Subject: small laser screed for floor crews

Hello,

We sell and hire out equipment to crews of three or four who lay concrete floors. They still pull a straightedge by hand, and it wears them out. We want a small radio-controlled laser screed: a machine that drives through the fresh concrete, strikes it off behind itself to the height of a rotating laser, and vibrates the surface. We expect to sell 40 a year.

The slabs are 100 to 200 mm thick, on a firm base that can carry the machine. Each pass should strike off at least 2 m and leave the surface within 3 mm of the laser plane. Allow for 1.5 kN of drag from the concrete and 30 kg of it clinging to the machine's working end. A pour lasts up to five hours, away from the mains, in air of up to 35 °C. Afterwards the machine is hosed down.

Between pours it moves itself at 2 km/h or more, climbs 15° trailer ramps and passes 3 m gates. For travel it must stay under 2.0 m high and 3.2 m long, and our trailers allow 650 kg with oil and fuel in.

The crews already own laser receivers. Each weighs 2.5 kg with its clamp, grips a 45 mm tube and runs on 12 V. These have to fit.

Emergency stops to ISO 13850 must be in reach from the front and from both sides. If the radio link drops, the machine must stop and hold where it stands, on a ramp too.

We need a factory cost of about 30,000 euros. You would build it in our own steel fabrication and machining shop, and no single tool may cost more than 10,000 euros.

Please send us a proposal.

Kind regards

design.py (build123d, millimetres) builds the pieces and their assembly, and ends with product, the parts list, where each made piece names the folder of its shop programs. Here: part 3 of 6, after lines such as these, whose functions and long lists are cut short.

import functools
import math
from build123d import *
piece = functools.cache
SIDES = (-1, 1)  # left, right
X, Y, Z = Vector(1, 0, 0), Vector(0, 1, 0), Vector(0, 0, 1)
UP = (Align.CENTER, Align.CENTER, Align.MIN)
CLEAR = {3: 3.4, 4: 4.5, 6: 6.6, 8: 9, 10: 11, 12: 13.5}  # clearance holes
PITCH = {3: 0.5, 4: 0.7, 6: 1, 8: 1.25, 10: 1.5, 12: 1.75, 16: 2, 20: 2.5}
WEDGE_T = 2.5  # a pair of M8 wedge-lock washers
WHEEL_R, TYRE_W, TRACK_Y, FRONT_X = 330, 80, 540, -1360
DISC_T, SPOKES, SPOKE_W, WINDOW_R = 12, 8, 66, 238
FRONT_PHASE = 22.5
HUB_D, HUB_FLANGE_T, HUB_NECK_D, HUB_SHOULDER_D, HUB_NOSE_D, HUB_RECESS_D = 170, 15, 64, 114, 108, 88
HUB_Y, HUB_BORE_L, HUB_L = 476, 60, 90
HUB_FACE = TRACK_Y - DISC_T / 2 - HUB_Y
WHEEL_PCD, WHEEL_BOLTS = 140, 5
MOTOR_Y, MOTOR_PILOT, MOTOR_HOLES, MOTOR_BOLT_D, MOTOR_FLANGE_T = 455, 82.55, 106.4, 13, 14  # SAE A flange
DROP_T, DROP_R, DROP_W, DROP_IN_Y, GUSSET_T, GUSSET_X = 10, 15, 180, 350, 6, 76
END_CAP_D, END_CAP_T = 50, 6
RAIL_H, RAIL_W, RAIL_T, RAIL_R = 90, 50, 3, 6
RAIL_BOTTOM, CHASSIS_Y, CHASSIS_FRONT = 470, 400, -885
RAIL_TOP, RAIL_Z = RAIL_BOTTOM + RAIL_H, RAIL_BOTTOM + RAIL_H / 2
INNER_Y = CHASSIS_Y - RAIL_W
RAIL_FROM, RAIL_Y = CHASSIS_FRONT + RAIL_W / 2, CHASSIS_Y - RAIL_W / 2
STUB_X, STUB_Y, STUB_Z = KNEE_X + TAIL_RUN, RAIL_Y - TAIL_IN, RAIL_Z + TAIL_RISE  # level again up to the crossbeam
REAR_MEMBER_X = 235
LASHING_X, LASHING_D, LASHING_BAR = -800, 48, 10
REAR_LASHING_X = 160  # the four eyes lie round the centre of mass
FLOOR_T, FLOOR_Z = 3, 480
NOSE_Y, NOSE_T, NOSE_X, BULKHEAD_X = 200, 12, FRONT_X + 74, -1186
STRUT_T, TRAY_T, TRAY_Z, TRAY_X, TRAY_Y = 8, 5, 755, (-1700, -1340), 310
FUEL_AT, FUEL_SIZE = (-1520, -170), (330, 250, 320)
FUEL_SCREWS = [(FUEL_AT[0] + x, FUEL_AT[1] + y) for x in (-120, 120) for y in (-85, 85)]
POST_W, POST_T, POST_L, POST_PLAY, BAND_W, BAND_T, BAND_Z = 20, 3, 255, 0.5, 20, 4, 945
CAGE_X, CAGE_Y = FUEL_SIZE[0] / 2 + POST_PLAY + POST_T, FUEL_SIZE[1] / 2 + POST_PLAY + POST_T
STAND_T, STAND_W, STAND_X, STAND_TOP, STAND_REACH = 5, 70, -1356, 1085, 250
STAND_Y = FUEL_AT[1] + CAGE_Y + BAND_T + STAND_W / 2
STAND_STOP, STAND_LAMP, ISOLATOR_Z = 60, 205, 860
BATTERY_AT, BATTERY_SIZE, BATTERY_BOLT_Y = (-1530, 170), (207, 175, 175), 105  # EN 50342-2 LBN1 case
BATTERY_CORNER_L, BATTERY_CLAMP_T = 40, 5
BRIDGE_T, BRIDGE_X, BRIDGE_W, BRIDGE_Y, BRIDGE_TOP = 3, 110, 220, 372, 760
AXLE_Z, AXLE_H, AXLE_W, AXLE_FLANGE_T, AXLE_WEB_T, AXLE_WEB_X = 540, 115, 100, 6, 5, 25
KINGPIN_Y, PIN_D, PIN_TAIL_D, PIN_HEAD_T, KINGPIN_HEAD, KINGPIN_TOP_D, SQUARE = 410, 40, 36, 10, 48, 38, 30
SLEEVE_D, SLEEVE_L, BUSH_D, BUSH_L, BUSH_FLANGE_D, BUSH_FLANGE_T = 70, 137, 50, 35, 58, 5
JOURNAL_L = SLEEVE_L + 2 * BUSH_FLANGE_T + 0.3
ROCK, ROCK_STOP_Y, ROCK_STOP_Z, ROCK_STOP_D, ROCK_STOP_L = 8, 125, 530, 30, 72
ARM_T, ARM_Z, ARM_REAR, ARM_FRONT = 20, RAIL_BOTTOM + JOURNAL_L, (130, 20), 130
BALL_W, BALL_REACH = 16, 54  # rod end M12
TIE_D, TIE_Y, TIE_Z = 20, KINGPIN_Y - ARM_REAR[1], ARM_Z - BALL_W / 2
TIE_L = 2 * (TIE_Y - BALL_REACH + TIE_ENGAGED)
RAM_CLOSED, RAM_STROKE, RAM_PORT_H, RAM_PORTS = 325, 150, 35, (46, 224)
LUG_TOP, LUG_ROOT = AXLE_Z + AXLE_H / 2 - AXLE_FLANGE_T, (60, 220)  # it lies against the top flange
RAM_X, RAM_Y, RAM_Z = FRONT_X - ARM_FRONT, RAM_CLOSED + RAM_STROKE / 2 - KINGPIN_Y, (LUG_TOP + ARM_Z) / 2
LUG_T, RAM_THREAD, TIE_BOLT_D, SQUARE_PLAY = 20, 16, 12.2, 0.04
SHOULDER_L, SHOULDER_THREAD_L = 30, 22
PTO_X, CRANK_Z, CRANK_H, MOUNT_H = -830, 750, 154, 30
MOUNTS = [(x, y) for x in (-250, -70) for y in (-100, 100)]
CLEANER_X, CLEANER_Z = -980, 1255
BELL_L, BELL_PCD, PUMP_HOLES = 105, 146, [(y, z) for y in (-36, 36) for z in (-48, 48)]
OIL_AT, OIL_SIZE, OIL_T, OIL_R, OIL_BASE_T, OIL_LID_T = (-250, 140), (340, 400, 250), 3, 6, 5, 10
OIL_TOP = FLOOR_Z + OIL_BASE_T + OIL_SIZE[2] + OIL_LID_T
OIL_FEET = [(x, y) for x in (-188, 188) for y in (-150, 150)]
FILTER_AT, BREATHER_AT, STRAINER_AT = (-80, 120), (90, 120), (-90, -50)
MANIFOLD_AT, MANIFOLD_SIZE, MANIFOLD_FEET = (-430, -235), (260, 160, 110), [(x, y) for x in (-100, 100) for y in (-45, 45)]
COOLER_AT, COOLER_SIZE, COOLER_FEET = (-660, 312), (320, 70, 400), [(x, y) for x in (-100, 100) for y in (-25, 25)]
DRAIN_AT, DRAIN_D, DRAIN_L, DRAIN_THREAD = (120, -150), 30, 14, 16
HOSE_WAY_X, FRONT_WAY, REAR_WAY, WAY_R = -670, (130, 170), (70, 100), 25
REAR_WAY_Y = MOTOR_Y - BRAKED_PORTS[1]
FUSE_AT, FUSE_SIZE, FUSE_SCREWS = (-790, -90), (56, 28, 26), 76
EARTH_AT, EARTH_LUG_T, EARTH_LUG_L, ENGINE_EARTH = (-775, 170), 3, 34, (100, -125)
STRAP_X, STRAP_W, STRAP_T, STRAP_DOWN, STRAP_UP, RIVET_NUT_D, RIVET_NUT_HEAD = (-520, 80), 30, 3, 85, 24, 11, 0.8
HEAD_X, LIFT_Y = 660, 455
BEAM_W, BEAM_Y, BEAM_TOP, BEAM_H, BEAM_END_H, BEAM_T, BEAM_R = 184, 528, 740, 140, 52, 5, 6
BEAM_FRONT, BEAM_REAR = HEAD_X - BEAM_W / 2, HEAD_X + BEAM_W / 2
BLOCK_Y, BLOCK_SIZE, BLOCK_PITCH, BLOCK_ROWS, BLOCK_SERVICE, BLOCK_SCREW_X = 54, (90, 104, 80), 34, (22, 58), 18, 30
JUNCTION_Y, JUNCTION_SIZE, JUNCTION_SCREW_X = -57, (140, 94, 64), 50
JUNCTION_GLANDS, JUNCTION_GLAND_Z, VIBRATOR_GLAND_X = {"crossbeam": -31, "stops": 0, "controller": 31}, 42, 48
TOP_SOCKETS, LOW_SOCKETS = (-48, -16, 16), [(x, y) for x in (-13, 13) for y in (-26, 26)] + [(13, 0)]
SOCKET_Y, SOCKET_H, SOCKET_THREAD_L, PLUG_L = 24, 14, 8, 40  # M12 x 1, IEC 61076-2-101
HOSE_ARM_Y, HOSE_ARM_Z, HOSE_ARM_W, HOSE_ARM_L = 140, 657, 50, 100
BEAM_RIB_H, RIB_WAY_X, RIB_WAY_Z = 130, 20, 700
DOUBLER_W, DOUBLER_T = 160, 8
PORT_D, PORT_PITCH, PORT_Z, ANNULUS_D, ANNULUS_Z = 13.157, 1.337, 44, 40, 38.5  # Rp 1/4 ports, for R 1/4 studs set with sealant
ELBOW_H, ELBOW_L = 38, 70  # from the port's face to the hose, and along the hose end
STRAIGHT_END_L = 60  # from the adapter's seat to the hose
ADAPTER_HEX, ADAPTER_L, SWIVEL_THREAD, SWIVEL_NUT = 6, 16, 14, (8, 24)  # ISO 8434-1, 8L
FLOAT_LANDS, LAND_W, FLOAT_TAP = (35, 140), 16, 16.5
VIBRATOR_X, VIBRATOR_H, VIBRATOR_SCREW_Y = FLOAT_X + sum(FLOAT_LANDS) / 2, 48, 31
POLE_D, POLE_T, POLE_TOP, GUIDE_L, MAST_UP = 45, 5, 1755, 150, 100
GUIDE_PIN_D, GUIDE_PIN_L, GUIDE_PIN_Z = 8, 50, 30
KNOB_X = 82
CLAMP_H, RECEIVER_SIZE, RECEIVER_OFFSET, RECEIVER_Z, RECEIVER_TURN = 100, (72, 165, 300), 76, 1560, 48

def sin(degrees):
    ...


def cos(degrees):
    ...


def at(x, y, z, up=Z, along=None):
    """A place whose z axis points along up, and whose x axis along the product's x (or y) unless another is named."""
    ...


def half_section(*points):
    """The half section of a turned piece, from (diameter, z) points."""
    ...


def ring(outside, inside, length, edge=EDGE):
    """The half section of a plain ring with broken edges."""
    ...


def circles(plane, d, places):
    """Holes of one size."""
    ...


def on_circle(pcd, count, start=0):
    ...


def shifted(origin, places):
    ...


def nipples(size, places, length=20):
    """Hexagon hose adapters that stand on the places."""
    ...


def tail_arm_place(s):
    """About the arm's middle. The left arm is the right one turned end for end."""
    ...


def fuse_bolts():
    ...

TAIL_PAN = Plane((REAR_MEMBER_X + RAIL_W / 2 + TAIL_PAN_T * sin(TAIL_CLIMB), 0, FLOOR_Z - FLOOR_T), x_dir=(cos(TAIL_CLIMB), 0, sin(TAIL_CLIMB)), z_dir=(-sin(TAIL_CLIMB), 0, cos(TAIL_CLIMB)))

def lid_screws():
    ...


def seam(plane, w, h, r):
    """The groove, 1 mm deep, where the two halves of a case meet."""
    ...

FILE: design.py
@piece
def make_supply_block():
    x, y, z = BLOCK_SIZE
    with BuildPart() as block:
        Box(x, y, z, align=UP)
        chamfer(block.edges().filter_by(Axis.Z), 3)
        with Locations(*[(s * 22, 0, z) for s in SIDES]):
            Cylinder(19, 42, align=UP)
        add(nipples(17, [at(-x / 2, k * BLOCK_PITCH, row, -X) for k in (-1, 0, 1) for row in BLOCK_ROWS] + [at(0, s * BLOCK_SERVICE, 0, -Z) for s in SIDES]))
        extrude(circles(Plane.XY, 8, [(s * BLOCK_SCREW_X, 0) for s in SIDES]), amount=18, mode=Mode.SUBTRACT)
    return block.part


def junction_sockets():
    """On the lid: receivers, levelling valves, slope sensor and service valve. Underneath: stop buttons and lamps."""
    return [at(x, s * SOCKET_Y, JUNCTION_SIZE[2]) for x in TOP_SOCKETS for s in SIDES] + [at(x, y, 0, -Z) for x, y in LOW_SOCKETS]


@piece
def make_junction_box():
    x, y, z = JUNCTION_SIZE
    with BuildPart() as box:
        Box(x, y, z, align=UP)
        fillet(box.edges().filter_by(Axis.Z), 5)
        extrude(seam(Plane.XY.offset(z - 7), x, y, 5), amount=1, mode=Mode.SUBTRACT)  # the lid's
        with Locations(*[(s * (x / 2 - 7), k * (y / 2 - 7), z) for s in SIDES for k in SIDES]):  # and its screws
            Cylinder(3.5, 2, align=UP)
        add(nipples(20, [at(-x / 2, k, JUNCTION_GLAND_Z, -X) for k in JUNCTION_GLANDS.values()] + [at(VIBRATOR_GLAND_X, 0, z)]))
        with Locations(*junction_sockets()):
            Cylinder(8, SOCKET_H - SOCKET_THREAD_L - 1, align=UP)
            Cylinder(6, SOCKET_H, align=UP)
        extrude(circles(Plane.XY, 8, [(s * JUNCTION_SCREW_X, 0) for s in SIDES]), amount=14, mode=Mode.SUBTRACT)
    return box.part


@piece
def make_m12_plug():
    """About the socket's face."""
    with BuildPart() as plug:
        revolve(half_section((0, 0), (12, 0), (12, -SOCKET_THREAD_L), (15, -SOCKET_THREAD_L), (15, 4), (12, 5), (12, 22), (8, PLUG_L - SOCKET_THREAD_L), (0, PLUG_L - SOCKET_THREAD_L)), axis=Axis.Z)
    return plug.part


@piece
def make_port_adapter():
    """The taper stud points along -z."""
    with BuildPart() as adapter:
        Cylinder(PORT_D / 2, 11, align=(Align.CENTER, Align.CENTER, Align.MAX))
        with BuildSketch():
            RegularPolygon(8.5, 6, major_radius=False)
        extrude(amount=ADAPTER_HEX)
        Cylinder(SWIVEL_THREAD / 2, ADAPTER_L, align=UP)
        Hole(3)
    return adapter.part


@piece
def make_swivel_nut():
    """About the adapter that it is screwed on."""
    low, high = SWIVEL_NUT
    with BuildPart() as nut:
        with BuildSketch(Plane.XY.offset(low)):
            RegularPolygon(8.5, 6, major_radius=False)
        extrude(amount=high - low)
        Cylinder(SWIVEL_THREAD / 2, ADAPTER_L + 4, align=UP, mode=Mode.SUBTRACT)
        Hole(4.6)
    return nut.part


@piece
def make_elbow():
    """About its adapter; the hose leaves along +x."""
    axis, bend = ELBOW_H - 1, 11
    with BuildPart() as elbow:
        with BuildLine(Plane.XZ):
            FilletPolyline((0, ADAPTER_L), (0, axis), (24, axis), radius=bend)
        with BuildSketch(Plane.XY.offset(ADAPTER_L)):
            Circle(4.5)
        sweep()
        with Locations((0, 0, ADAPTER_L)):
            Cylinder(6, 4, align=UP)
        with Locations(at(22, 0, axis, X)):
            Cylinder(8.5, ELBOW_L - 22, align=UP)
    return elbow.part


@piece
def make_straight_end():
    """About its adapter; the hose leaves along +z."""
    with BuildPart() as end:
        revolve(half_section((0, ADAPTER_L), (12, ADAPTER_L), (12, ADAPTER_L + 4), (9, ADAPTER_L + 4), (9, SWIVEL_NUT[1] + 4),
                             (17, SWIVEL_NUT[1] + 4), (17, STRAIGHT_END_L), (0, STRAIGHT_END_L)), axis=Axis.Z)
    return end.part


def lamp_shell(size, depth):
    """A lamp's housing with its face at z = 0, and the recess for its lens."""
    with BuildPart() as shell:
        with BuildSketch():
            RectangleRounded(size, size, 12)
        extrude(amount=-depth)
        chamfer(shell.edges().group_by(Axis.Z)[0], 8)
        extrude(seam(Plane.XY.offset(-10), size, size, 12), amount=1, mode=Mode.SUBTRACT)  # the bezel's
        with Locations(*[(x, 0, -depth) for x in range(14 - size // 2, size // 2 - 10, 10)]):  # cooling fins
            Box(4, size, 12, align=UP, mode=Mode.SUBTRACT)
        with BuildSketch():
            RectangleRounded(size - 12, size - 12, 7)
        extrude(amount=-4, mode=Mode.SUBTRACT)
    return shell.part


@piece
def make_lens(size):
    with BuildPart() as lens:
        with BuildSketch():
            RectangleRounded(size - 12, size - 12, 7)
        extrude(amount=-4)
    return lens.part


@piece
def make_work_lamp():
    with BuildPart() as lamp:
        add(lamp_shell(102, 44))
        with Locations((0, 0, -58)):
            Box(60, 40, 26, align=UP)
            Cylinder(4, 20, align=(Align.CENTER, Align.CENTER, Align.MAX))
        with Locations((0, -58, -24)):  # the foot under the housing, and its tilt bolt
            Box(50, 20, 22)
            Cylinder(5, 60, rotation=(0, 90, 0))
    return lamp.part


@piece
def make_spot_lamp():
    """Its stud lies 50 from its middle, on the +y side."""
    with BuildPart() as lamp:
        add(lamp_shell(70, 40))
        with BuildSketch(Plane.XY.offset(-14)):  # the stirrup round the housing, and its two screws
            RectangleRounded(74, 74, 14)
        extrude(amount=-14)
        with Locations((0, 0, -21)):
            Cylinder(5, 82, rotation=(0, 90, 0))
        with Locations((0, 42, -55)):
            Box(26, 44, 28, align=UP)
        with Locations((0, 50, -55)):
            Cylinder(4, 20, align=(Align.CENTER, Align.CENTER, Align.MAX))
    return lamp.part


FRONT_LAMP_FACE = at(-30, 0, 100, (-sin(50), 0, cos(50)), Y)


@piece
def make_front_lamp():
    with BuildPart() as lamp:
        add(FRONT_LAMP_FACE * lamp_shell(102, 44))
        Cylinder(18, 26, align=UP)
        Box(24, 30, 70, align=UP)
        with Locations(at(0, 0, 45, Y)):  # the tilt bolt
            Cylinder(7, 42)
        Cylinder(4, 20, align=(Align.CENTER, Align.CENTER, Align.MAX))
    return lamp.part


@piece
def make_parking_coupler():
    with BuildPart() as coupler:
        revolve(half_section((0, -20), (8, -20), (8, 0), (28, 0), (28, 32), (22, 36), (0, 36)), axis=Axis.Z)
    return coupler.part


@piece
def make_vibrator():
    """About the middle of its foot; the shaft lies along y."""
    holes = [(x - sum(FLOAT_LANDS) / 2, s * VIBRATOR_SCREW_Y) for x in FLOAT_LANDS for s in SIDES]
    axis = at(0, 0, VIBRATOR_H, Y)
    cap = [(0, 68), (74, 68), (74, 66), (88, 66), (88, 54), (74, 54)]
    room = [(0, 68), (15.1, 68), (15.1, 46), (50, 46)]
    with BuildPart() as case:
        with BuildSketch():
            RectangleRounded(126, 86, 8)
            with Locations(*holes):
                Circle(CLEAR[8] / 2, mode=Mode.SUBTRACT)
        extrude(amount=10)
        Box(50, 86, 30, align=UP)
        revolve(axis * half_section(*cap, *[(d, -z) for d, z in reversed(cap)]), axis=Axis((0, 0, VIBRATOR_H), Y))
        with BuildSketch(Plane.XY.offset(VIBRATOR_H + 26)):  # terminal box
            RectangleRounded(62, 90, 8)
        extrude(amount=40)
        extrude(seam(Plane.XY.offset(VIBRATOR_H + 63.5), 62, 90, 8), amount=1, mode=Mode.SUBTRACT)  # its lid's
        with Locations(*[(s * 23, k * 37, VIBRATOR_H + 66) for s in SIDES for k in SIDES]):  # and its screws
            Cylinder(4, 2, align=UP)
        with Locations(*[axis * Rot(0, 0, turn) * Pos(38, 0, 0) for turn in (-25, 0, 25, 155, 180, 205)]):  # ribs
            Box(7, 4, 108)
        add(nipples(18, [at(0, -45, VIBRATOR_H + 54, -Y)]))
        revolve(axis * half_section(*room, *[(d, -z) for d, z in reversed(room)]), axis=Axis((0, 0, VIBRATOR_H), Y), mode=Mode.SUBTRACT)
    return case.part


@piece
def make_vibrator_cover():
    with BuildPart() as cover:
        revolve(half_section((74, 66), (80, 66), (80, 104), (66, 112), (0, 112), (0, 109), (64, 109), (74, 103)), axis=Axis.Z)
    return cover.part


@piece
def make_vibrator_rotor():
    with BuildPart() as rotor:
        Cylinder(7.5, 204)
        Cylinder(24, 91.8)
        for s in SIDES:  # eccentric weights
            with BuildSketch(Plane.XY.offset(s * 86)):
                Circle(33)
                split(bisect_by=Plane.XZ)
                Circle(13)
            extrude(amount=12, both=True)
    return rotor.part


def receiver_corners():
    x, y, z = RECEIVER_SIZE
    return [at(s * (x / 2 - 17), k * (y / 2 - 17), 32) for s in SIDES for k in SIDES]


@piece
def make_receiver_window():
    with BuildPart() as window:
        Cylinder(17.5, RECEIVER_SIZE[2] - 42, align=UP)
        fillet(window.edges().filter_by(GeomType.CIRCLE), 9)
    return window.part


@piece
def make_receiver():
    """About the middle of its underside; the mast is on the -x side."""
    x, y, z = RECEIVER_SIZE
    with BuildPart() as receiver:
        Box(*RECEIVER_SIZE, align=UP)
        fillet(receiver.edges().filter_by(Axis.Z), 24)
        fillet(receiver.faces().filter_by(Axis.Z).edges(), 8)
        extrude(seam(Plane((0, 0, z / 2), x_dir=Y, z_dir=X), y, z, 8), amount=0.5, both=True, mode=Mode.SUBTRACT)
        with BuildSketch(Plane((x / 2, 0, z / 2 + 10), x_dir=Y, z_dir=X)):  # the sunk panel between the windows
            RectangleRounded(y - 85, z - 60, 6)
        extrude(amount=-1.5, mode=Mode.SUBTRACT)
        with Locations(*receiver_corners()):
            add(make_receiver_window(), mode=Mode.SUBTRACT)
    return receiver.part


@piece
def make_spring_pin():
    """As it sits in its hole."""
    with BuildPart() as spring_pin:
        revolve(ring(GUIDE_PIN_D + 0.04, GUIDE_PIN_D - 3, GUIDE_PIN_L), axis=Axis.Z)
        Box(GUIDE_PIN_D, 1, GUIDE_PIN_L, align=(Align.MIN, Align.CENTER, Align.MIN), mode=Mode.SUBTRACT)
    return spring_pin.part


@piece
def make_pole_plug():
    """Its head lies on z = 0, and its ribs are drawn as they sit in the tube."""
    rib = POLE_D - 2 * POLE_T + 0.04
    ribs = [p for z in (-12, -8, -4) for p in ((rib - 4, z - 1.5), (rib, z - 0.5), (rib, z), (rib - 4, z))]
    with BuildPart() as plug:
        revolve(half_section((0, 0), (rib - 8, 0), (rib - 8, -13.5), *ribs, (rib - 4, 0), (POLE_D, 0), (POLE_D, 2), (POLE_D - 4, 4), (0, 4)), axis=Axis.Z)
    return plug.part


@piece
def make_receiver_plug():
    with BuildPart() as plug:
        revolve(half_section((0, 0), (22, 0), (20, -28), (10, -62), (0, -62)), axis=Axis.Z)
    return plug.part


@piece
def make_receiver_clamp():
    """About the mast, for a 45 mm tube."""
    back = RECEIVER_OFFSET - RECEIVER_SIZE[0] / 2
    with BuildPart() as clamp:
        with BuildSketch(Plane.XZ) as side:
            Polygon((-KNOB_X, 28), (-48, 0), (back, 0), (back, CLAMP_H), (-48, CLAMP_H), (-KNOB_X, CLAMP_H - 28), align=None)
            fillet(side.vertices().filter_by(lambda v: v.X < 0), 20)
        extrude(amount=34, both=True)
        with BuildSketch(*[Plane.XZ.offset(s * 34) for s in SIDES]):  # a neck before the receiver's plate, and a sunk panel
            with Locations((back - 14, CLAMP_H / 2)):
                Rectangle(8, CLAMP_H)
            with Locations((-14, CLAMP_H / 2)):
                RectangleRounded(24, 44, 5)
        extrude(amount=3, both=True, mode=Mode.SUBTRACT)
        with Locations(*[at(-52, s * 34, CLAMP_H / 2, Y * s) for s in SIDES]):  # the jaw's pin
            Cylinder(5, 2, align=UP)
        with Locations((0, 0, CLAMP_H / 2)):
            Cylinder(POLE_D / 2, CLAMP_H, mode=Mode.SUBTRACT)
        extrude(circles(Plane.YZ, 8, [(0, CLAMP_H / 2)]), amount=-KNOB_X, mode=Mode.SUBTRACT)
    return clamp.part


@piece
def make_receiver_knob():
    with BuildPart() as knob:
        revolve(half_section((0, POLE_D / 2 - KNOB_X), (8, POLE_D / 2 - KNOB_X), (8, 2), (36, 2), (36, 8), (12, 10), (12, 22), (0, 22)), axis=Axis.Z)
        with Locations((0, 0, 18)):
            Box(60, 16, 44, align=UP)
        fillet(knob.edges().filter_by(Axis.Y).group_by(Axis.Z)[-1], 14)
    return knob.part


# ---------------------------------------------------------------- catalogue units

ROD_END = {10: (14, 10.5, 28, 19.05, 48, 29), 12: (16, 12, 32, 22.23, 54, 33)}  # bore and thread: ball width, eye width, eye and ball diameter, reach, thread length


@piece
def make_rod_end_body(d):
    (_, width, eye, ball, reach, threaded), pitch = ROD_END[d], PITCH[d]
    with BuildPart() as body:
        with Locations(Location((0, 0, 0), (90, 0, 0))):
            Cylinder(eye / 2, width)
        fillet(body.edges().filter_by(GeomType.CIRCLE), width * 0.15)
        neck = -(ball + eye) / 4
        revolve(half_section((0, neck), (1.16 * d, neck), (1.12 * d, -eye / 2 - pitch), (d, threaded - reach), (d, pitch - reach), (d - 1.4 * pitch, -reach), (0, -reach)), axis=Axis.Z)
        with Locations(Location((0, width / 2, 0), (90, 0, 0)), Location((0, -width / 2, 0), (90, 0, 0))):
            Cylinder(ball * 0.35 + eye * 0.15, width * 0.1, mode=Mode.SUBTRACT)  # the race lies a little below the eye's faces
        Sphere(ball / 2 + 0.03, mode=Mode.SUBTRACT)
    return body.part

@piece
def make_rod_end_ball(d):
    width, _, _, size, _, _ = ROD_END[d]
    with BuildPart() as ball:
        Sphere(size / 2)
        Box(size, width, size, mode=Mode.INTERSECT)
        with Locations(Location((0, 0, 0), (90, 0, 0))):
            Cylinder(d / 2, width, mode=Mode.SUBTRACT)
    return ball.part


HYDRAULIC_CYLINDER_BORE = 40  # bore
HYDRAULIC_CYLINDER_ROD = 25  # rod diameter
HYDRAULIC_CYLINDER_CLOSED = 325  # from pin to pin, closed
HYDRAULIC_CYLINDER_TUBE = 50  # tube's outside diameter
HYDRAULIC_CYLINDER_PIN = 20  # pin diameter
HYDRAULIC_CYLINDER_EYE = 40  # eye's or fork's outside diameter
HYDRAULIC_CYLINDER_EYE_W = 25  # width of the eye or fork, along the pin
HYDRAULIC_CYLINDER_SLOT = 0  # gap in the fork (0 = an eye)
HYDRAULIC_CYLINDER_NECK = 24.0  # from a pin to the shoulder behind it
HYDRAULIC_CYLINDER_BASE = 18  # thickness of the base
HYDRAULIC_CYLINDER_PISTON = 32  # length of the piston
HYDRAULIC_CYLINDER_GLAND = 65.0  # length of the gland that guides the rod
HYDRAULIC_CYLINDER_PORT = 13.2  # port thread's outside diameter


def hydraulic_cylinder_helper(x, way):
    with BuildPart() as end:  # an eye, or a fork when SLOT isn't 0
        with Locations(Location((x, 0, 0), (90, 0, 0))):
            Cylinder(HYDRAULIC_CYLINDER_EYE / 2, HYDRAULIC_CYLINDER_EYE_W)
        with Locations((x + way * HYDRAULIC_CYLINDER_NECK / 2, 0, 0)):
            Box(HYDRAULIC_CYLINDER_NECK, HYDRAULIC_CYLINDER_EYE_W, HYDRAULIC_CYLINDER_EYE * 0.8)
        with Locations(Location((x, 0, 0), (90, 0, 0))):
            Cylinder(HYDRAULIC_CYLINDER_PIN / 2 + 0.1, HYDRAULIC_CYLINDER_EYE_W, mode=Mode.SUBTRACT)
        if HYDRAULIC_CYLINDER_SLOT:
            with Locations((x, 0, 0)):
                Box(HYDRAULIC_CYLINDER_EYE + 3, HYDRAULIC_CYLINDER_SLOT, HYDRAULIC_CYLINDER_EYE + 3, mode=Mode.SUBTRACT)
    return end.part


def make_hydraulic_cylinder_barrel():
    front = HYDRAULIC_CYLINDER_CLOSED - HYDRAULIC_CYLINDER_NECK - 12
    with BuildPart() as barrel:
        with Locations(Location(((HYDRAULIC_CYLINDER_NECK + front) / 2, 0, 0), (0, 90, 0))):
            Cylinder(HYDRAULIC_CYLINDER_TUBE / 2, front - HYDRAULIC_CYLINDER_NECK)
        chamfer(barrel.edges().filter_by(GeomType.CIRCLE), 2)
        with BuildSketch(Plane.YZ.offset(front - 10)):
            Circle(HYDRAULIC_CYLINDER_TUBE / 2)
            Circle(HYDRAULIC_CYLINDER_TUBE / 2 - 1, mode=Mode.SUBTRACT)
        extrude(amount=1.5, mode=Mode.SUBTRACT)  # the joint of the screwed gland
        for x in (HYDRAULIC_CYLINDER_NECK + HYDRAULIC_CYLINDER_BASE + 4, front - HYDRAULIC_CYLINDER_GLAND):  # oil ports
            with Locations((x, 0, HYDRAULIC_CYLINDER_TUBE / 4 + 5)):
                Cylinder(HYDRAULIC_CYLINDER_PORT / 2 + 4, HYDRAULIC_CYLINDER_TUBE / 2 + 10)
            with Locations((x, 0, HYDRAULIC_CYLINDER_TUBE / 2 + 4)):
                Cylinder(HYDRAULIC_CYLINDER_PORT / 2, 12, mode=Mode.SUBTRACT)
        with Locations(Location(((HYDRAULIC_CYLINDER_NECK + HYDRAULIC_CYLINDER_BASE + front - HYDRAULIC_CYLINDER_GLAND) / 2, 0, 0), (0, 90, 0))):
            Cylinder(HYDRAULIC_CYLINDER_BORE / 2, front - HYDRAULIC_CYLINDER_GLAND - HYDRAULIC_CYLINDER_NECK - HYDRAULIC_CYLINDER_BASE, mode=Mode.SUBTRACT)
        with Locations(Location((front - HYDRAULIC_CYLINDER_GLAND / 2, 0, 0), (0, 90, 0))):
            Cylinder(HYDRAULIC_CYLINDER_ROD / 2 + 0.05, HYDRAULIC_CYLINDER_GLAND + 2, mode=Mode.SUBTRACT)
        add(hydraulic_cylinder_helper(0, 1))
    return barrel.part


def make_hydraulic_cylinder_rod():
    tail = HYDRAULIC_CYLINDER_NECK + HYDRAULIC_CYLINDER_BASE
    with BuildPart() as rod:
        with Locations(Location((tail + HYDRAULIC_CYLINDER_PISTON / 2, 0, 0), (0, 90, 0))):
            Cylinder(HYDRAULIC_CYLINDER_BORE / 2 - 0.05, HYDRAULIC_CYLINDER_PISTON)
        with Locations(Location(((tail + HYDRAULIC_CYLINDER_CLOSED - HYDRAULIC_CYLINDER_NECK + 2) / 2, 0, 0), (0, 90, 0))):
            Cylinder(HYDRAULIC_CYLINDER_ROD / 2, HYDRAULIC_CYLINDER_CLOSED - HYDRAULIC_CYLINDER_NECK + 2 - tail)
        add(hydraulic_cylinder_helper(HYDRAULIC_CYLINDER_CLOSED, -1))
    return rod.part


PILLOW_BLOCK_H = 36.5  # shaft height
PILLOW_BLOCK_L = 140  # length of the foot
PILLOW_BLOCK_A = 38  # width of the foot
PILLOW_BLOCK_E = 105  # bolt spacing
PILLOW_BLOCK_HOLE = 13  # bolt slot width
PILLOW_BLOCK_SLOT = 18  # bolt slot length
PILLOW_BLOCK_G = 15  # foot thickness at the bolts
PILLOW_BLOCK_TOP = 71  # height in all
PILLOW_BLOCK_BODY = 27  # width of the housing round the bearing
PILLOW_BLOCK_BORE = 25  # shaft diameter
PILLOW_BLOCK_SEAT = 52  # ball seat of the insert
PILLOW_BLOCK_B = 34.1  # inner ring's length
PILLOW_BLOCK_SHORT = 14.3  # inner ring from the middle to its short end
PILLOW_BLOCK_BO = 17  # insert's outer ring width
PILLOW_BLOCK_RIM = 33.7  # inner ring's outside
PILLOW_BLOCK_GRUB = 6  # two grub screws, 120 degrees apart
PILLOW_BLOCK_KEY = 3  # hexagon key for them
PILLOW_BLOCK_END = 5  # grub screws from the long end


def make_pillow_block_housing():
    hub = PILLOW_BLOCK_TOP - PILLOW_BLOCK_H
    with BuildPart() as housing:
        with BuildSketch():
            RectangleRounded(PILLOW_BLOCK_L, PILLOW_BLOCK_A, 0.3 * PILLOW_BLOCK_A)
        extrude(amount=PILLOW_BLOCK_G)
        fillet(housing.edges().group_by(Axis.Z)[-1], 2)
        with BuildSketch(Plane.XZ):
            with Locations((0, PILLOW_BLOCK_H)):
                Circle(hub)
            Polygon((-1.12 * hub, 0.5 * PILLOW_BLOCK_G), (1.12 * hub, 0.5 * PILLOW_BLOCK_G), (hub, PILLOW_BLOCK_H), (-hub, PILLOW_BLOCK_H), align=None)
        extrude(amount=PILLOW_BLOCK_BODY / 2, both=True)
        split(bisect_by=Plane.XY)  # nothing hangs below the foot
        with Locations(Pos(0, 0, PILLOW_BLOCK_H) * Rot(0, 40, 0)):  # the grease nipple
            Cylinder(3.5, hub + 3, align=(Align.CENTER, Align.CENTER, Align.MIN))
            Cylinder(2.2, hub + 7, align=(Align.CENTER, Align.CENTER, Align.MIN))
        with Locations((0, 0, PILLOW_BLOCK_H)):
            Sphere(PILLOW_BLOCK_SEAT / 2 + 0.2, mode=Mode.SUBTRACT)  # the insert swivels in this seat
        with Locations((0, PILLOW_BLOCK_BODY / 2, PILLOW_BLOCK_H)):
            Box(PILLOW_BLOCK_BO + 0.6, PILLOW_BLOCK_BODY, PILLOW_BLOCK_SEAT + 0.4, mode=Mode.SUBTRACT)  # the insert goes in here, turned on edge
        Box(1.7 * hub, PILLOW_BLOCK_A - 14, 0.6 * PILLOW_BLOCK_G, mode=Mode.SUBTRACT)  # hollow below
        with BuildSketch():
            with Locations((-PILLOW_BLOCK_E / 2, 0), (PILLOW_BLOCK_E / 2, 0)):
                SlotOverall(PILLOW_BLOCK_SLOT, PILLOW_BLOCK_HOLE)
        extrude(amount=PILLOW_BLOCK_G, mode=Mode.SUBTRACT)
    return housing.part


def make_pillow_block_outer_ring():
    with BuildPart() as ring:
        Sphere(PILLOW_BLOCK_SEAT / 2)
        Cylinder(PILLOW_BLOCK_SEAT, PILLOW_BLOCK_BO, mode=Mode.INTERSECT)
        Cylinder(PILLOW_BLOCK_RIM / 2 + 0.05, PILLOW_BLOCK_BO, mode=Mode.SUBTRACT)
        with Locations((0, 0, -PILLOW_BLOCK_BO / 2), (0, 0, PILLOW_BLOCK_BO / 2)):
            Cylinder(0.2 * PILLOW_BLOCK_RIM + 0.3 * PILLOW_BLOCK_SEAT, 2.4, mode=Mode.SUBTRACT)  # the seals lie a little deep
    return Location((0, 0, PILLOW_BLOCK_H), (90, 0, 0)) * ring.part


def make_pillow_block_inner_ring():
    with BuildPart() as ring:
        Cylinder(PILLOW_BLOCK_RIM / 2, PILLOW_BLOCK_B, align=(Align.CENTER, Align.CENTER, Align.MIN))
        chamfer(ring.edges().filter_by(GeomType.CIRCLE), 0.6)
        Cylinder(PILLOW_BLOCK_BORE / 2, 3 * PILLOW_BLOCK_B, mode=Mode.SUBTRACT)
        for turn in (80, -160):
            side = Pos(0, 0, PILLOW_BLOCK_B - PILLOW_BLOCK_END) * Rot(0, 0, turn) * Pos(PILLOW_BLOCK_RIM / 2, 0, 0) * Rot(0, 90, 0)
            with Locations(side):
                Cylinder(PILLOW_BLOCK_GRUB / 2, 1.6, mode=Mode.SUBTRACT)  # a grub screw, just under the surface
            with BuildSketch(Plane(side)):
                RegularPolygon(PILLOW_BLOCK_KEY / math.sqrt(3), 6)
            extrude(amount=-3, mode=Mode.SUBTRACT)
    return Location((0, PILLOW_BLOCK_SHORT, PILLOW_BLOCK_H), (90, 0, 0)) * ring.part


EMERGENCY_STOP_D = 22  # threaded body in the hole
EMERGENCY_STOP_COLLAR = 29.5  # collar diameter
EMERGENCY_STOP_COLLAR_H = 11  # collar height
EMERGENCY_STOP_HEAD = 40  # mushroom head diameter
EMERGENCY_STOP_HEAD_H = 19  # head height
EMERGENCY_STOP_RISE = 39  # head's top above the panel, without a key
EMERGENCY_STOP_TRAVEL = 5  # travel to the latch
EMERGENCY_STOP_KEY_D = 0  # lock barrel in the head, 0 for twist release
EMERGENCY_STOP_PANEL = 2  # panel thickness that it is drawn for
EMERGENCY_STOP_MAX_PANEL = 5  # thickest panel
EMERGENCY_STOP_NUT = 29  # fixing ring diameter
EMERGENCY_STOP_NUT_H = 6  # fixing ring height
EMERGENCY_STOP_DEEP = 47  # depth behind the panel's front
EMERGENCY_STOP_CASE = 32  # diameter of the sealed case round the contacts
EMERGENCY_STOP_GLAND = (35, 30)  # the lead's gland: depth behind the panel's front, and reach from the axis


def make_emergency_stop_body():
    with BuildPart() as body:
        Cylinder(EMERGENCY_STOP_COLLAR / 2, EMERGENCY_STOP_COLLAR_H, align=(Align.CENTER, Align.CENTER, Align.MIN))
        fillet(body.edges().group_by(Axis.Z)[-1], 1.2)
        Cylinder(EMERGENCY_STOP_D / 2, EMERGENCY_STOP_MAX_PANEL + EMERGENCY_STOP_NUT_H + 2, rotation=(180, 0, 0), align=(Align.CENTER, Align.CENTER, Align.MIN))
        with Locations((0, 0, EMERGENCY_STOP_COLLAR_H)):
            Cylinder(0.41 * EMERGENCY_STOP_D + 0.15, 2 * EMERGENCY_STOP_TRAVEL + 2, mode=Mode.SUBTRACT)  # the head's stem slides here
    return body.part


def make_emergency_stop_head():
    with BuildPart() as head:
        with Locations((0, 0, EMERGENCY_STOP_RISE - EMERGENCY_STOP_HEAD_H / 2)):
            Cylinder(EMERGENCY_STOP_HEAD / 2, EMERGENCY_STOP_HEAD_H)
        fillet(head.edges().group_by(Axis.Z)[-1], 0.5 * EMERGENCY_STOP_HEAD_H)
        fillet(head.edges().group_by(Axis.Z)[0], 1.5)
        with Locations((0, 0, EMERGENCY_STOP_COLLAR_H - 0.8)):
            Cylinder(0.41 * EMERGENCY_STOP_D, EMERGENCY_STOP_RISE - EMERGENCY_STOP_COLLAR_H - 2, align=(Align.CENTER, Align.CENTER, Align.MIN))
        if EMERGENCY_STOP_KEY_D:
            with Locations((0, 0, EMERGENCY_STOP_RISE - 1)):
                Cylinder(EMERGENCY_STOP_KEY_D / 2, 5, align=(Align.CENTER, Align.CENTER, Align.MIN))
            with Locations((0, 0, EMERGENCY_STOP_RISE + 4)):
                Box(2, 0.55 * EMERGENCY_STOP_KEY_D, 6, mode=Mode.SUBTRACT)  # keyway
        else:
            with BuildSketch(Plane.XY.offset(EMERGENCY_STOP_RISE)):  # arrows that show the way to turn
                for a in (0, 120, 240):
                    SlotArc(CenterArc((0, 0), 0.19 * EMERGENCY_STOP_HEAD, a, 60), 0.035 * EMERGENCY_STOP_HEAD)
                    with Locations(Location((0.19 * EMERGENCY_STOP_HEAD * math.cos(math.radians(a)), 0.19 * EMERGENCY_STOP_HEAD * math.sin(math.radians(a)), 0), (0, 0, a + 30))):
                        RegularPolygon(0.07 * EMERGENCY_STOP_HEAD, 3)
            extrude(amount=-0.7, mode=Mode.SUBTRACT)
    return head.part


def make_emergency_stop_nut():
    with BuildPart() as nut:
        with Locations((0, 0, -EMERGENCY_STOP_PANEL - EMERGENCY_STOP_NUT_H / 2)):
            Cylinder(EMERGENCY_STOP_NUT / 2, EMERGENCY_STOP_NUT_H)
            with PolarLocations(EMERGENCY_STOP_NUT / 2, 12):
                Cylinder(0.05 * EMERGENCY_STOP_NUT, EMERGENCY_STOP_NUT_H, mode=Mode.SUBTRACT)
            Cylinder(EMERGENCY_STOP_D / 2, EMERGENCY_STOP_NUT_H, mode=Mode.SUBTRACT)
    return nut.part


def make_emergency_stop_contacts():
    top = -EMERGENCY_STOP_MAX_PANEL - EMERGENCY_STOP_NUT_H - 2
    with BuildPart() as contacts:
        with Locations((0, 0, -EMERGENCY_STOP_DEEP)):
            Cylinder(EMERGENCY_STOP_CASE / 2, EMERGENCY_STOP_DEEP + top, align=UP)
        fillet(contacts.edges().group_by(Axis.Z)[0], 3)
        add(nipples(14, [at(EMERGENCY_STOP_GLAND[1] - 18, 0, -EMERGENCY_STOP_GLAND[0], X)], 18))
    return contacts.part


ENGINE_MOUNT_D = 40  # diameter
ENGINE_MOUNT_H = 30  # height over the plates, without studs
ENGINE_MOUNT_THREAD = 8  # thread, major diameter
ENGINE_MOUNT_PLATE = 2  # thickness of the plates
ENGINE_MOUNT_LOW_STUD = [23]  # stud below the lower plate, none in kind C
ENGINE_MOUNT_LOW_NUT = []  # depth of the tapped hole in the lower plate, none in kinds A and B
ENGINE_MOUNT_TOP_STUD = []  # stud above the upper plate, none in kinds B and C
ENGINE_MOUNT_TOP_NUT = [8]  # depth of the tapped hole in the upper plate, none in kind A


def engine_mount_helper(studs, nuts):
    low = (Align.CENTER, Align.CENTER, Align.MIN)
    with BuildPart() as plate:
        Cylinder(ENGINE_MOUNT_D / 2 - 0.3, ENGINE_MOUNT_PLATE, align=low)
        for length in studs:
            with Locations((0, 0, -length)):
                Cylinder(ENGINE_MOUNT_THREAD / 2, length + 0.1, align=low)
            chamfer(plate.faces().sort_by(Axis.Z)[0].edges(), 0.12 * ENGINE_MOUNT_THREAD)
        for depth in nuts:  # a closed bush, riveted in the plate and buried in the rubber
            Cylinder(0.78 * ENGINE_MOUNT_THREAD, depth + 1, align=low)
            Cylinder(ENGINE_MOUNT_THREAD / 2, depth, align=low, mode=Mode.SUBTRACT)
    return plate.part


def make_engine_mount_lower_plate():
    return engine_mount_helper(ENGINE_MOUNT_LOW_STUD, ENGINE_MOUNT_LOW_NUT)


def make_engine_mount_rubber_body():
    with BuildPart() as rubber:
        with Locations((0, 0, ENGINE_MOUNT_H / 2)):
            Cylinder(ENGINE_MOUNT_D / 2, ENGINE_MOUNT_H - 2 * ENGINE_MOUNT_PLATE)
        for depth in ENGINE_MOUNT_LOW_NUT:
            Cylinder(0.78 * ENGINE_MOUNT_THREAD + 0.02, 2 * depth + 2.04, mode=Mode.SUBTRACT)
        for depth in ENGINE_MOUNT_TOP_NUT:
            with Locations((0, 0, ENGINE_MOUNT_H)):
                Cylinder(0.78 * ENGINE_MOUNT_THREAD + 0.02, 2 * depth + 2.04, mode=Mode.SUBTRACT)
    return rubber.part


def make_engine_mount_upper_plate():
    with BuildPart() as plate:
        with Locations(Location((0, 0, ENGINE_MOUNT_H), (180, 0, 0))):
            add(engine_mount_helper(ENGINE_MOUNT_TOP_STUD, ENGINE_MOUNT_TOP_NUT))
    return plate.part


BOX_DAMPER_D = 20  # diameter
BOX_DAMPER_H = 20  # height over the plates, without studs
BOX_DAMPER_THREAD = 6  # thread, major diameter
BOX_DAMPER_PLATE = 2  # thickness of the plates
BOX_DAMPER_LOW_STUD = [18]  # stud below the lower plate, none in kind C
BOX_DAMPER_LOW_NUT = []  # depth of the tapped hole in the lower plate, none in kinds A and B
BOX_DAMPER_TOP_STUD = []  # stud above the upper plate, none in kinds B and C
BOX_DAMPER_TOP_NUT = [6]  # depth of the tapped hole in the upper plate, none in kind A


def box_damper_helper(studs, nuts):
    low = (Align.CENTER, Align.CENTER, Align.MIN)
    with BuildPart() as plate:
        Cylinder(BOX_DAMPER_D / 2 - 0.3, BOX_DAMPER_PLATE, align=low)
        for length in studs:
            with Locations((0, 0, -length)):
                Cylinder(BOX_DAMPER_THREAD / 2, length + 0.1, align=low)
            chamfer(plate.faces().sort_by(Axis.Z)[0].edges(), 0.12 * BOX_DAMPER_THREAD)
        for depth in nuts:  # a closed bush, riveted in the plate and buried in the rubber
            Cylinder(0.78 * BOX_DAMPER_THREAD, depth + 1, align=low)
            Cylinder(BOX_DAMPER_THREAD / 2, depth, align=low, mode=Mode.SUBTRACT)
    return plate.part


def make_box_damper_lower_plate():
    return box_damper_helper(BOX_DAMPER_LOW_STUD, BOX_DAMPER_LOW_NUT)


def make_box_damper_rubber_body():
    with BuildPart() as rubber:
        with Locations((0, 0, BOX_DAMPER_H / 2)):
            Cylinder(BOX_DAMPER_D / 2, BOX_DAMPER_H - 2 * BOX_DAMPER_PLATE)
        for depth in BOX_DAMPER_LOW_NUT:
            Cylinder(0.78 * BOX_DAMPER_THREAD + 0.02, 2 * depth + 2.04, mode=Mode.SUBTRACT)
        for depth in BOX_DAMPER_TOP_NUT:
            with Locations((0, 0, BOX_DAMPER_H)):
                Cylinder(0.78 * BOX_DAMPER_THREAD + 0.02, 2 * depth + 2.04, mode=Mode.SUBTRACT)
    return rubber.part


def make_box_damper_upper_plate():
    with BuildPart() as plate:
        with Locations(Location((0, 0, BOX_DAMPER_H), (180, 0, 0))):
            add(box_damper_helper(BOX_DAMPER_TOP_STUD, BOX_DAMPER_TOP_NUT))
    return plate.part

# ---------------------------------------------------------------- where each copy goes, in the order of assembly

PLACES, BODIES, JOINS, ORDER, BENCH = {}, {"chassis": []}, [], [], []
FASTENERS, FLANGE_BOLT_SIZES = {}, set()


def put(name, body, places, way=None, travel=100, own=Z, **more):
    """Places copies of a piece on a body. They come from way (or from own, in their own frame); those that come the same way go in together."""
    steps, names = {}, []
    for place in places if isinstance(places, list) else [places]:
        PLACES.setdefault(name, []).append(place)
        names.append(f"{name}-{len(PLACES[name])}")
        side = Vector(way) if way else (place * Pos(own)).position - place.position
        steps.setdefault(tuple(round(v, 4) for v in side.normalized()), []).append(names[-1])
    BODIES.setdefault(body, []).extend(names)
    for side, copies in steps.items():
        (BENCH[-1]["steps"] if BENCH else ORDER).append({"put": copies, **(more or {"from": side, "travel": travel})})
    return names if isinstance(places, list) else names[0]


def unit(way, travel, *parts):
    """The parts (name, body, place) of one bought unit, which go in together."""
    names = [put(name, body, place, way, travel) for name, body, place in parts]
    steps = BENCH[-1]["steps"] if BENCH else ORDER
    steps[-len(names):] = [{**steps[-1], "put": names}]
    return names


def aside(name):
    """Starts a group that is built on the bench."""
    BENCH.append({"group": name, "steps": []})


def bring(way=Z, travel=300, **more):
    """Puts in the group that was built last."""
    group = BENCH.pop()
    (BENCH[-1]["steps"] if BENCH else ORDER).extend([group, {"put": ["@" + group["group"]], **(more or {"from": tuple(way), "travel": travel})}])


def join(how, copies, *others):
    JOINS.extend([a, b, how] for a in (copies if isinstance(copies, list) else [copies]) for b in others)


def nuts(body, d, places, **more):
    FASTENERS[f"Nut M{d}"] = f"ISO7040 M{d}"
    return put(f"Nut M{d}", body, places, travel=3 * d, **more)


def behind(places, grip):
    return [p * Pos(0, 0, -grip) * Rot(180, 0, 0) for p in places]


def bolts(body, d, length, places, grip=None):
    """Hexagon bolts, and lock nuts behind the grip if one is given."""
    FASTENERS[f"Bolt M{d}x{length}"] = f"ISO4017 M{d}x{length}"
    names = put(f"Bolt M{d}x{length}", body, places, travel=length + 3)
    if grip:
        nuts(body, d, behind(places, grip))
    return names


def flange_bolts_in(body, d, length, places):
    """Their ribbed flanges lock them in tapped holes, and spread the load on aluminium."""
    FLANGE_BOLT_SIZES.add((d, length))
    put(f"Flange bolt M{d}x{length}", body, places, travel=length + 3)


def through_plough(length, places, grip, heads=bolts):
    heads("head", 10, length, places)
    put("Flange nut", "head", behind(places, grip), travel=30)


def wedged(body, places):
    """Lays wedge-lock washers on the places, and gives the seats for the heads."""
    put("Wedge washer", body, places, travel=5)
    return [p * Pos(0, 0, WEDGE_T) for p in places]


def screws(body, d, length, places, travel=None):
    FASTENERS[f"Screw M{d}x{length}"] = f"ISO4762 M{d}x{length}"
    return put(f"Screw M{d}x{length}", body, places, travel=travel or length + 3)


def side_plate(x, y, z, t):
    """For a plate drawn in x and z, whose middle lies at y."""
    return at(x, y + t / 2, z, -Y)


def station(x, s):
    """The frame of a wheel, at its axle's middle; the wheel is on its +y side."""
    return Pos(x, 0, WHEEL_R) * Rot(0, 0, 90 - 90 * s)


SIDE = {-1: "left", 1: "right"}
COPY = {}  # copies that joints, stops and drives name


def motor_bracket(name, body, x, s):
    bracket = put(f"{name} bracket", body, station(x, s) * Pos(0, MOTOR_Y, 0), -Z, 300)
    gussets = put(f"{name} gusset", body, [station(x, s) * at(k * GUSSET_X - GUSSET_T / 2, MOTOR_Y, RAIL_BOTTOM - DROP_T - WHEEL_R, X) for k in SIDES], -Z, 220)
    join("weld", gussets, bracket)
    return bracket


def corners(middle, size):
    """Places for four angles that stand round a box."""
    return [middle * Pos(x * (size[0] / 2 + POST_PLAY + POST_T), y * (size[1] / 2 + POST_PLAY + POST_T), 0) * Rot(0, 0, turn)
            for x, y, turn in ((-1, -1, 0), (1, -1, 90), (1, 1, 180), (-1, 1, 270))]


def beam_rib_place(s):
    return side_plate(HEAD_X, s * STUB_Y, BEAM_TOP - BEAM_T, BEAM_T)


def weld_crossbeam():
    on, top = "chassis", Pos(HEAD_X, 0, BEAM_TOP)
    aside("crossbeam")
    beam = put("Crossbeam", on, top, Z)
    for s in SIDES:
        end = put("Beam end", on, top * at(0, s * BEAM_Y - s * BEAM_T, -BEAM_T, Y * s, X * -s), travel=30)
        join("weld", end, beam)
        join("weld", put(f"{SIDE[s].title()} doubler", on, top * Pos(0, s * LIFT_Y, -BEAM_T - DOUBLER_T), -Z, 150), beam, end)
    ribs = put("Beam rib", on, [beam_rib_place(s) for s in SIDES], -Z, 150)
    join("weld", ribs, beam)
    join("weld", put("Beam floor", on, top * Pos(0, 0, -BEAM_T - BEAM_RIB_H), -Z, 30), beam, *ribs)
    join("weld", put("Hose arm", on, Pos(BEAM_REAR, HOSE_ARM_Y, HOSE_ARM_Z), X), beam)
    bring(X, 200)
    return beam


def weld_chassis():
    """MAG fillet welds, in a jig."""
    on = "chassis"
    front = put("Front member", on, Pos(RAIL_FROM, 0, RAIL_Z) * Rot(0, 0, -90), Z)
    rails = [put(f"{SIDE[s].title()} rail", on, Pos(RAIL_FROM, s * RAIL_Y, RAIL_Z), Z) for s in SIDES]
    rear = put("Rear member", on, Pos(REAR_MEMBER_X, 0, RAIL_Z) * Rot(0, 0, 90), Z)
    join("weld", rails, front, rear)
    join("weld", put("Floor", on, Pos(0, 0, FLOOR_Z - FLOOR_T), Z), front, rear, *rails)
    aside("nose frame")  # welded first, and stood on the mill to bore the pivot pin's two seats in one pass
    nose = put("Nose rail", on, [Pos(NOSE_X + NOSE_T, s * (NOSE_Y - RAIL_W / 2), RAIL_Z) for s in SIDES], Z)
    join("weld", put("Bulkhead", on, at(BULKHEAD_X, 0, AXLE_Z, X), Z, 130), *nose)
    plate = put("Nose plate", on, at(NOSE_X, 0, AXLE_Z, X), -X)
    join("weld", plate, *nose)
    COPY["rock stops"] = put("Rock stop", on, [at(NOSE_X + NOSE_T + 6, s * ROCK_STOP_Y, ROCK_STOP_Z, -X) for s in SIDES], -X)
    join("weld", COPY["rock stops"], plate)
    bring(-X, 100)
    join("weld", nose, front)
    join("weld", put("Engine plate", on, Pos(PTO_X, 0, RAIL_TOP), Z), front, *nose)
    struts = put("Strut", on, [side_plate(FRONT_X, s * (NOSE_Y + STRUT_T / 2), RAIL_TOP, STRUT_T) for s in SIDES], Z, 280)
    tray = put("Tray", on, Pos(sum(TRAY_X) / 2, 0, TRAY_Z - TRAY_T), Z)
    for strut, rail in zip(struts, nose):
        join("weld", strut, rail, tray)
    cage = Pos(*FUEL_AT, TRAY_Z)
    posts = put("Cage post", on, corners(cage, FUEL_SIZE), Z)
    join("weld", posts + put("Battery corner", on, corners(Pos(*BATTERY_AT, TRAY_Z), BATTERY_SIZE), Z), tray)
    for s, pair in zip(SIDES, ((0, 3), (1, 2))):
        join("weld", put("Short band", on, cage * Pos(s * (CAGE_X + BAND_T / 2), 0, BAND_Z - TRAY_Z) * Rot(0, 0, 90), X * s), *(posts[k] for k in pair))
    for s, pair in zip(SIDES, ((0, 1), (2, 3))):
        join("weld", put("Long band", on, cage * Pos(0, s * (CAGE_Y + BAND_T / 2), BAND_Z - TRAY_Z), Z), *(posts[k] for k in pair))
    join("weld", put("Lamp stand", on, Pos(STAND_X, STAND_Y, TRAY_Z), Z), tray, "Long band-2")
    pan, stubs = put("Tail pan", on, TAIL_PAN.location, X), []
    join("weld", pan, rear)
    for s, rail in zip(SIDES, rails):  # butt welds all round both mitres, which also seal the tubes
        arm = put("Tail arm", on, tail_arm_place(s), (1, s, 0))
        stubs.append(put(f"{SIDE[s].title()} stub", on, Pos(STUB_X, s * STUB_Y, STUB_Z), X))
        join("weld", arm, rail, pan, stubs[-1])
    join("weld", stubs, weld_crossbeam())  # a 4 mm fillet all round
    join("weld", put("Bridge", on, Pos(BRIDGE_X, 0, RAIL_TOP), Z), *rails)
    join("weld", put("Cooler cowl", on, Pos(COOLER_AT[0], INNER_Y, RAIL_TOP), Z), rails[1])
    for s, rail in zip(SIDES, rails):
        join("weld", motor_bracket("Rear", on, 0, s), rail)
        join("weld", put("Lashing eye", on, [at(x, s * CHASSIS_Y, RAIL_Z, Y * s) for x in (LASHING_X, REAR_LASHING_X)], travel=30), rail)
    for s, rail in zip(SIDES, rails):
        join("crimp", put("Rivet nut", on, [at(x, s * CHASSIS_Y, RAIL_Z, Y * s) for x in STRAP_X], travel=30), rail)
    put("Front edge trim", on, Pos(HOSE_WAY_X, MANIFOLD_AT[1], FLOOR_Z - FLOOR_T), in_place="opened")
    put("Rear edge trim", on, [Pos(0, s * REAR_WAY_Y, FLOOR_Z - FLOOR_T) for s in SIDES], in_place="opened")


def end_screw(body, place):
    put("End cap", body, place, travel=45)
    flange_bolts_in(body, 12, 25, [place * Pos(0, 0, END_CAP_T)])


def hose_ends(body, ports, end="Port elbow", nut="Swivel nut"):
    """Each end is held as its hose lies, and only its nut is turned."""
    for port in ports:
        unit(Plane(port).z_dir, 20, (end, body, port), (nut, body, port))


def build_axle():
    on, sleeve_z = "axle", RAIL_BOTTOM + BUSH_FLANGE_T
    aside("front axle")
    flanges = [put("Axle flange", on, Pos(FRONT_X, 0, AXLE_Z - AXLE_H / 2), Z)]
    webs = put("Axle web", on, [at(FRONT_X + s * (AXLE_WEB_X + AXLE_WEB_T / 2) - AXLE_WEB_T / 2, 0, AXLE_Z, X) for s in SIDES], Z)
    flanges.append(put("Axle flange", on, Pos(FRONT_X, 0, AXLE_Z + AXLE_H / 2 - AXLE_FLANGE_T), Z))
    join("weld", webs, *flanges)
    seats = [Pos(FRONT_X, s * KINGPIN_Y, sleeve_z) for s in SIDES] + [at(FRONT_X - SLEEVE_L / 2, 0, AXLE_Z, X, -Z)]
    sleeves = put("Sleeve", on, seats, travel=160)
    join("weld", sleeves[:2], *flanges)
    join("weld", sleeves[2], *webs)
    join("weld", put("Ram lug", on, Pos(RAM_X, RAM_Y, LUG_TOP - LUG_T), -X), webs[0], flanges[1])  # a 6 mm fillet under it on the web, and one above on the flange's edge
    for seat, sleeve in zip(seats, sleeves):
        ends = [seat * Rot(180, 0, 0), seat * Pos(0, 0, SLEEVE_L)]
        join("press", put("Flanged bush", on, ends, travel=60), sleeve)  # s6 in H7
        put("Dirt seal", on, [end * Pos(0, 0, BUSH_FLANGE_T / 2) for end in ends], travel=15)
        put("Grease nipple", on, seat * at(-SLEEVE_D / 2, 0, SLEEVE_L / 2, -X), travel=40)
    for s in SIDES:
        knuckle, pin = f"{SIDE[s]} knuckle", Pos(FRONT_X, s * KINGPIN_Y, RAIL_BOTTOM)
        aside(knuckle)
        bracket = motor_bracket("Knuckle", knuckle, FRONT_X, s)
        join("weld", put("Kingpin", knuckle, pin, -Z, 220), bracket)  # a 5 mm fillet round its head
        bring(-Z, 200)
        put("Steering arm", knuckle, pin * Pos(0, 0, JOURNAL_L + ARM_T / 2) * Rot(90 + 90 * s, 0, 0) * Pos(0, 0, -ARM_T / 2), Z, 40)
        end_screw(knuckle, pin * Pos(0, 0, JOURNAL_L + ARM_T))
    bring(-X, 500)
    put("Pivot pin", "chassis", at(2 * FRONT_X - NOSE_X, 0, AXLE_Z, X), -X, 300)
    end_screw("chassis", at(BULKHEAD_X + NOSE_T, 0, AXLE_Z, X))
    front = at(2 * FRONT_X - NOSE_X, 0, AXLE_Z, -X)
    put("Pivot cap", "chassis", front, path=[(-1, 0, 0), (0, 0, -150)])
    flange_bolts_in("chassis", 12, 25, [front * Pos(0, 0, END_CAP_T)])
    aside("tie rod")
    x = FRONT_X + ARM_REAR[0]
    put("Tie rod", "tie rod", at(x, 0, TIE_Z, Y), Z)
    for s in SIDES:
        eye = Pos(x, s * TIE_Y, TIE_Z) * Rot(0, 0, 90 - 90 * s)
        aside(f"{SIDE[s]} rod end")
        unit(Z, 40, ("Rod end", "tie rod", eye * Rot(-90, 0, 0)), ("Rod end ball", f"{SIDE[s]} knuckle", eye * Rot(-90, 0, 0)))
        put("Jam nut", "tie rod", at(x, s * TIE_L / 2, TIE_Z, Y * s), Y * -s, 40)
        bring(Y * s, 40)
    bring(path=[(0, 0, -12), (0, -900, 0)])
    for s in SIDES:
        bolts(f"{SIDE[s]} knuckle", 12, 55, [at(x, s * TIE_Y, ARM_Z + ARM_T)], ARM_T + BALL_W)
    ram = at(RAM_X, RAM_Y, RAM_Z, -X, -Y)
    unit(-X, 300, ("Steering cylinder", "steering barrel", ram), ("Steering rod", "steering rod", ram * Pos(RAM_STROKE / 2, 0, 0)))
    ports = [ram * at(x, 0, RAM_PORT_H + 1, Z, Y) for x in RAM_PORTS]
    put("Port adapter", "steering barrel", ports, travel=20)
    hose_ends("steering barrel", ports, "Straight end", "Straight end nut")
    for body, seat in ((on, at(RAM_X, RAM_Y, LUG_TOP)), ("left knuckle", at(RAM_X, -KINGPIN_Y, ARM_Z, -Z))):  # set with threadlocker
        put("Washer M20", body, seat * Pos(0, 0, SHOULDER_L - 3), travel=10)
        put("Shoulder screw", body, seat * Pos(0, 0, SHOULDER_L), travel=55)


def build_wheel(end, x, s):
    wheel, carrier = f"{end} {SIDE[s]} wheel", f"{SIDE[s]} knuckle" if end == "front" else "chassis"
    flange = station(x, s) * at(0, MOTOR_Y, 0, Y)
    hub = flange * Pos(0, 0, HUB_Y - MOTOR_Y) * Rot(0, 0, FRONT_PHASE if end == "front" else 0)
    COPY[wheel] = unit(Y * -s, 100, (f"{end.title()} motor", carrier, flange), (f"{end.title()} motor shaft", wheel, hub * Pos(0, 0, MOTOR_Y - HUB_Y)))
    bolts(carrier, 12, 40, [flange * Pos(*p, DROP_T) for p in on_circle(MOTOR_HOLES, 2)])
    for k in SIDES:
        nuts(carrier, 12, [at(x + k * MOTOR_HOLES / 2, s * (MOTOR_Y - MOTOR_FLANGE_T), WHEEL_R, Y * -s)], path=[(0, -s * 20, 0), (k * 40, 0, -120)])
    aside(f"{wheel} hub")
    join("weld", put("Hub", wheel, hub), put("Hub flange", wheel, hub * Pos(0, 0, HUB_FACE - HUB_FLANGE_T)))  # a fillet behind the flange
    bring(Y * s, 100)
    end_screw(wheel, hub * Pos(0, 0, HUB_BORE_L))
    aside(wheel)
    middle = hub * Pos(0, 0, HUB_FACE + DISC_T / 2)
    disc, rim = put("Wheel disc", wheel, hub * Pos(0, 0, HUB_FACE)), put("Rim", wheel, middle)
    join("weld", disc, rim)  # TIG, both sides
    COPY[wheel + " tyre"] = put("Tyre", wheel, middle)
    join("glue", COPY[wheel + " tyre"], rim)  # the tyre maker vulcanises it onto the rim
    bring(Y * s)
    flange_bolts_in(wheel, 12, 25, [hub * Pos(*p, HUB_FACE + DISC_T) for p in on_circle(WHEEL_PCD, WHEEL_BOLTS)])


def under_floor(places):
    flange_bolts_in("chassis", 8, 16, [at(x, y, FLOOR_Z - FLOOR_T, -Z) for x, y in places])


def panel_part(name, place, panel):
    put(name, "chassis", place, travel=70)
    put("Panel nut", "chassis", place * Pos(0, 0, -panel) * Rot(180, 0, 0), travel=50)


def stop_button(place, panel, body="chassis"):
    unit(Plane(place).z_dir, 30, ("Stop button", body, place), ("Stop button head", body, place))
    put("Stop button nut", body, place * Pos(0, 0, EMERGENCY_STOP_PANEL - panel), own=-Z, travel=20)
    put("Stop button contacts", body, place, own=-Z, travel=15)


def rubber_mount(name, place, way):
    unit(way, 40, *[(f"{name} {part}", "chassis", place) for part in ("stud", "rubber", "plate")])

def build_power():
    on, pto, crank = "chassis", Pos(PTO_X, 0, CRANK_Z), at(PTO_X, 0, CRANK_Z, X)
    put("Fuse holder", on, Pos(*FUSE_AT, FLOOR_Z) * Rot(0, 0, 90), Z, 100)
    bolts(on, 6, 20, [at(x, y, FLOOR_Z + 4) for x, y in fuse_bolts()], 4 + FLOOR_T)
    put("Earth lug", on, Pos(*EARTH_AT, FLOOR_Z) * Rot(0, 0, -90), Z, 100)  # on a spot of the floor that is scraped bare
    bolts(on, 8, 20, [at(*EARTH_AT, FLOOR_Z - FLOOR_T, -Z)], FLOOR_T + EARTH_LUG_T)
    aside("power pack")
    unit(Z, 100, ("Engine", on, pto), ("Crankshaft", "crank", crank), ("Silencer", on, pto), ("Heat shield", on, pto), ("Air cleaner", on, Pos(CLEANER_X, 0, CLEANER_Z)))
    for x, y in MOUNTS:
        rubber_mount("Engine mount", pto * at(x, y, -CRANK_H, -Z), -Z)
    join("press", put("Coupling", "crank", crank), "Crankshaft-1")  # both hubs slide on keys and are held by grub screws
    put("Bell housing", on, crank, travel=120)
    screws(on, 8, 25, wedged(on, [crank * Pos(*p, 10) for p in on_circle(BELL_PCD, 4, 45)]), 160)
    pump = crank * Pos(0, 0, BELL_L)
    unit(X, 100, ("Pump", on, pump), ("Pump shaft", "crank", pump * Rot(180, 0, 0)))
    join("press", "Pump shaft-1", "Coupling-1")
    screws(on, 8, 30, wedged(on, [pump * Pos(*p, 14) for p in PUMP_HOLES]))
    bring(Z, 900)
    bolts(on, 8, 16, wedged(on, [at(PTO_X + x, y, RAIL_TOP, -Z) for x, y in MOUNTS]))
    aside("oil tank")  # TIG welded and leak tested
    tank = Pos(*OIL_AT, FLOOR_Z)
    base = put("Oil tank base", on, tank, Z)
    drain = tank * at(*DRAIN_AT, OIL_BASE_T, -Z)
    join("weld", put("Drain boss", on, drain, travel=20), base)
    halves = [put("Oil tank half", on, tank * Pos(0, 0, OIL_BASE_T) * Rot(0, 0, turn), Z, 270) for turn in (0, 180)]
    lid = put("Oil tank lid", on, Pos(*OIL_AT, OIL_TOP - OIL_LID_T), Z)
    join("weld", halves, base, lid)
    join("weld", *halves)
    put("Drain seal", on, drain * Pos(0, 0, DRAIN_L), travel=10)
    put("Drain plug", on, drain * Pos(0, 0, DRAIN_L + 1.5), travel=20)
    for name, place in (("Return filter", FILTER_AT), ("Breather", BREATHER_AT), ("Strainer", STRAINER_AT)):
        put(name, on, Pos(*shifted(OIL_AT, [place])[0], OIL_TOP), Z, 250)
    screws(on, 6, 16, [at(x, y, OIL_TOP + 8) for x, y in shifted(OIL_AT, lid_screws())])  # set with thread sealant
    bring(Z, 900)
    bolts(on, 8, 20, [at(x, y, FLOOR_Z - FLOOR_T, -Z) for x, y in shifted(OIL_AT, OIL_FEET)], FLOOR_T + OIL_BASE_T)
    put("Manifold", on, Pos(*MANIFOLD_AT, FLOOR_Z), Z, 900)
    under_floor(shifted(MANIFOLD_AT, MANIFOLD_FEET))
    put("Oil cooler", on, Pos(*COOLER_AT, FLOOR_Z), Z, 900)
    under_floor(shifted(COOLER_AT, COOLER_FEET))
    panel_part("Isolator switch", at(STAND_X, STAND_Y, ISOLATOR_Z, X), STAND_T)
    stop_button(at(STAND_X - STAND_STOP, STAND_Y, STAND_TOP, Z, Y), STAND_T)
    put("Fuel tank", on, Pos(*FUEL_AT, TRAY_Z), Z, 500)
    flange_bolts_in(on, 8, 16, [at(x, y, TRAY_Z - TRAY_T, -Z) for x, y in FUEL_SCREWS])
    put("Battery", on, Pos(*BATTERY_AT, TRAY_Z), Z, 500)
    top = TRAY_Z + BATTERY_SIZE[2]
    put("Battery clamp", on, Pos(*BATTERY_AT, top), Z, 300)
    bolts(on, 8, 200, [at(BATTERY_AT[0], BATTERY_AT[1] + s * BATTERY_BOLT_Y, top + BATTERY_CLAMP_T) for s in SIDES], BATTERY_CLAMP_T + BATTERY_SIZE[2] + TRAY_T)
    lamp = Pos(STAND_X - STAND_LAMP, STAND_Y, STAND_TOP)
    unit(Z, 100, ("Front lamp", on, lamp), ("Front lamp lens", on, lamp * FRONT_LAMP_FACE))
    nuts(on, 8, [lamp * at(0, 0, -STAND_T, -Z)])
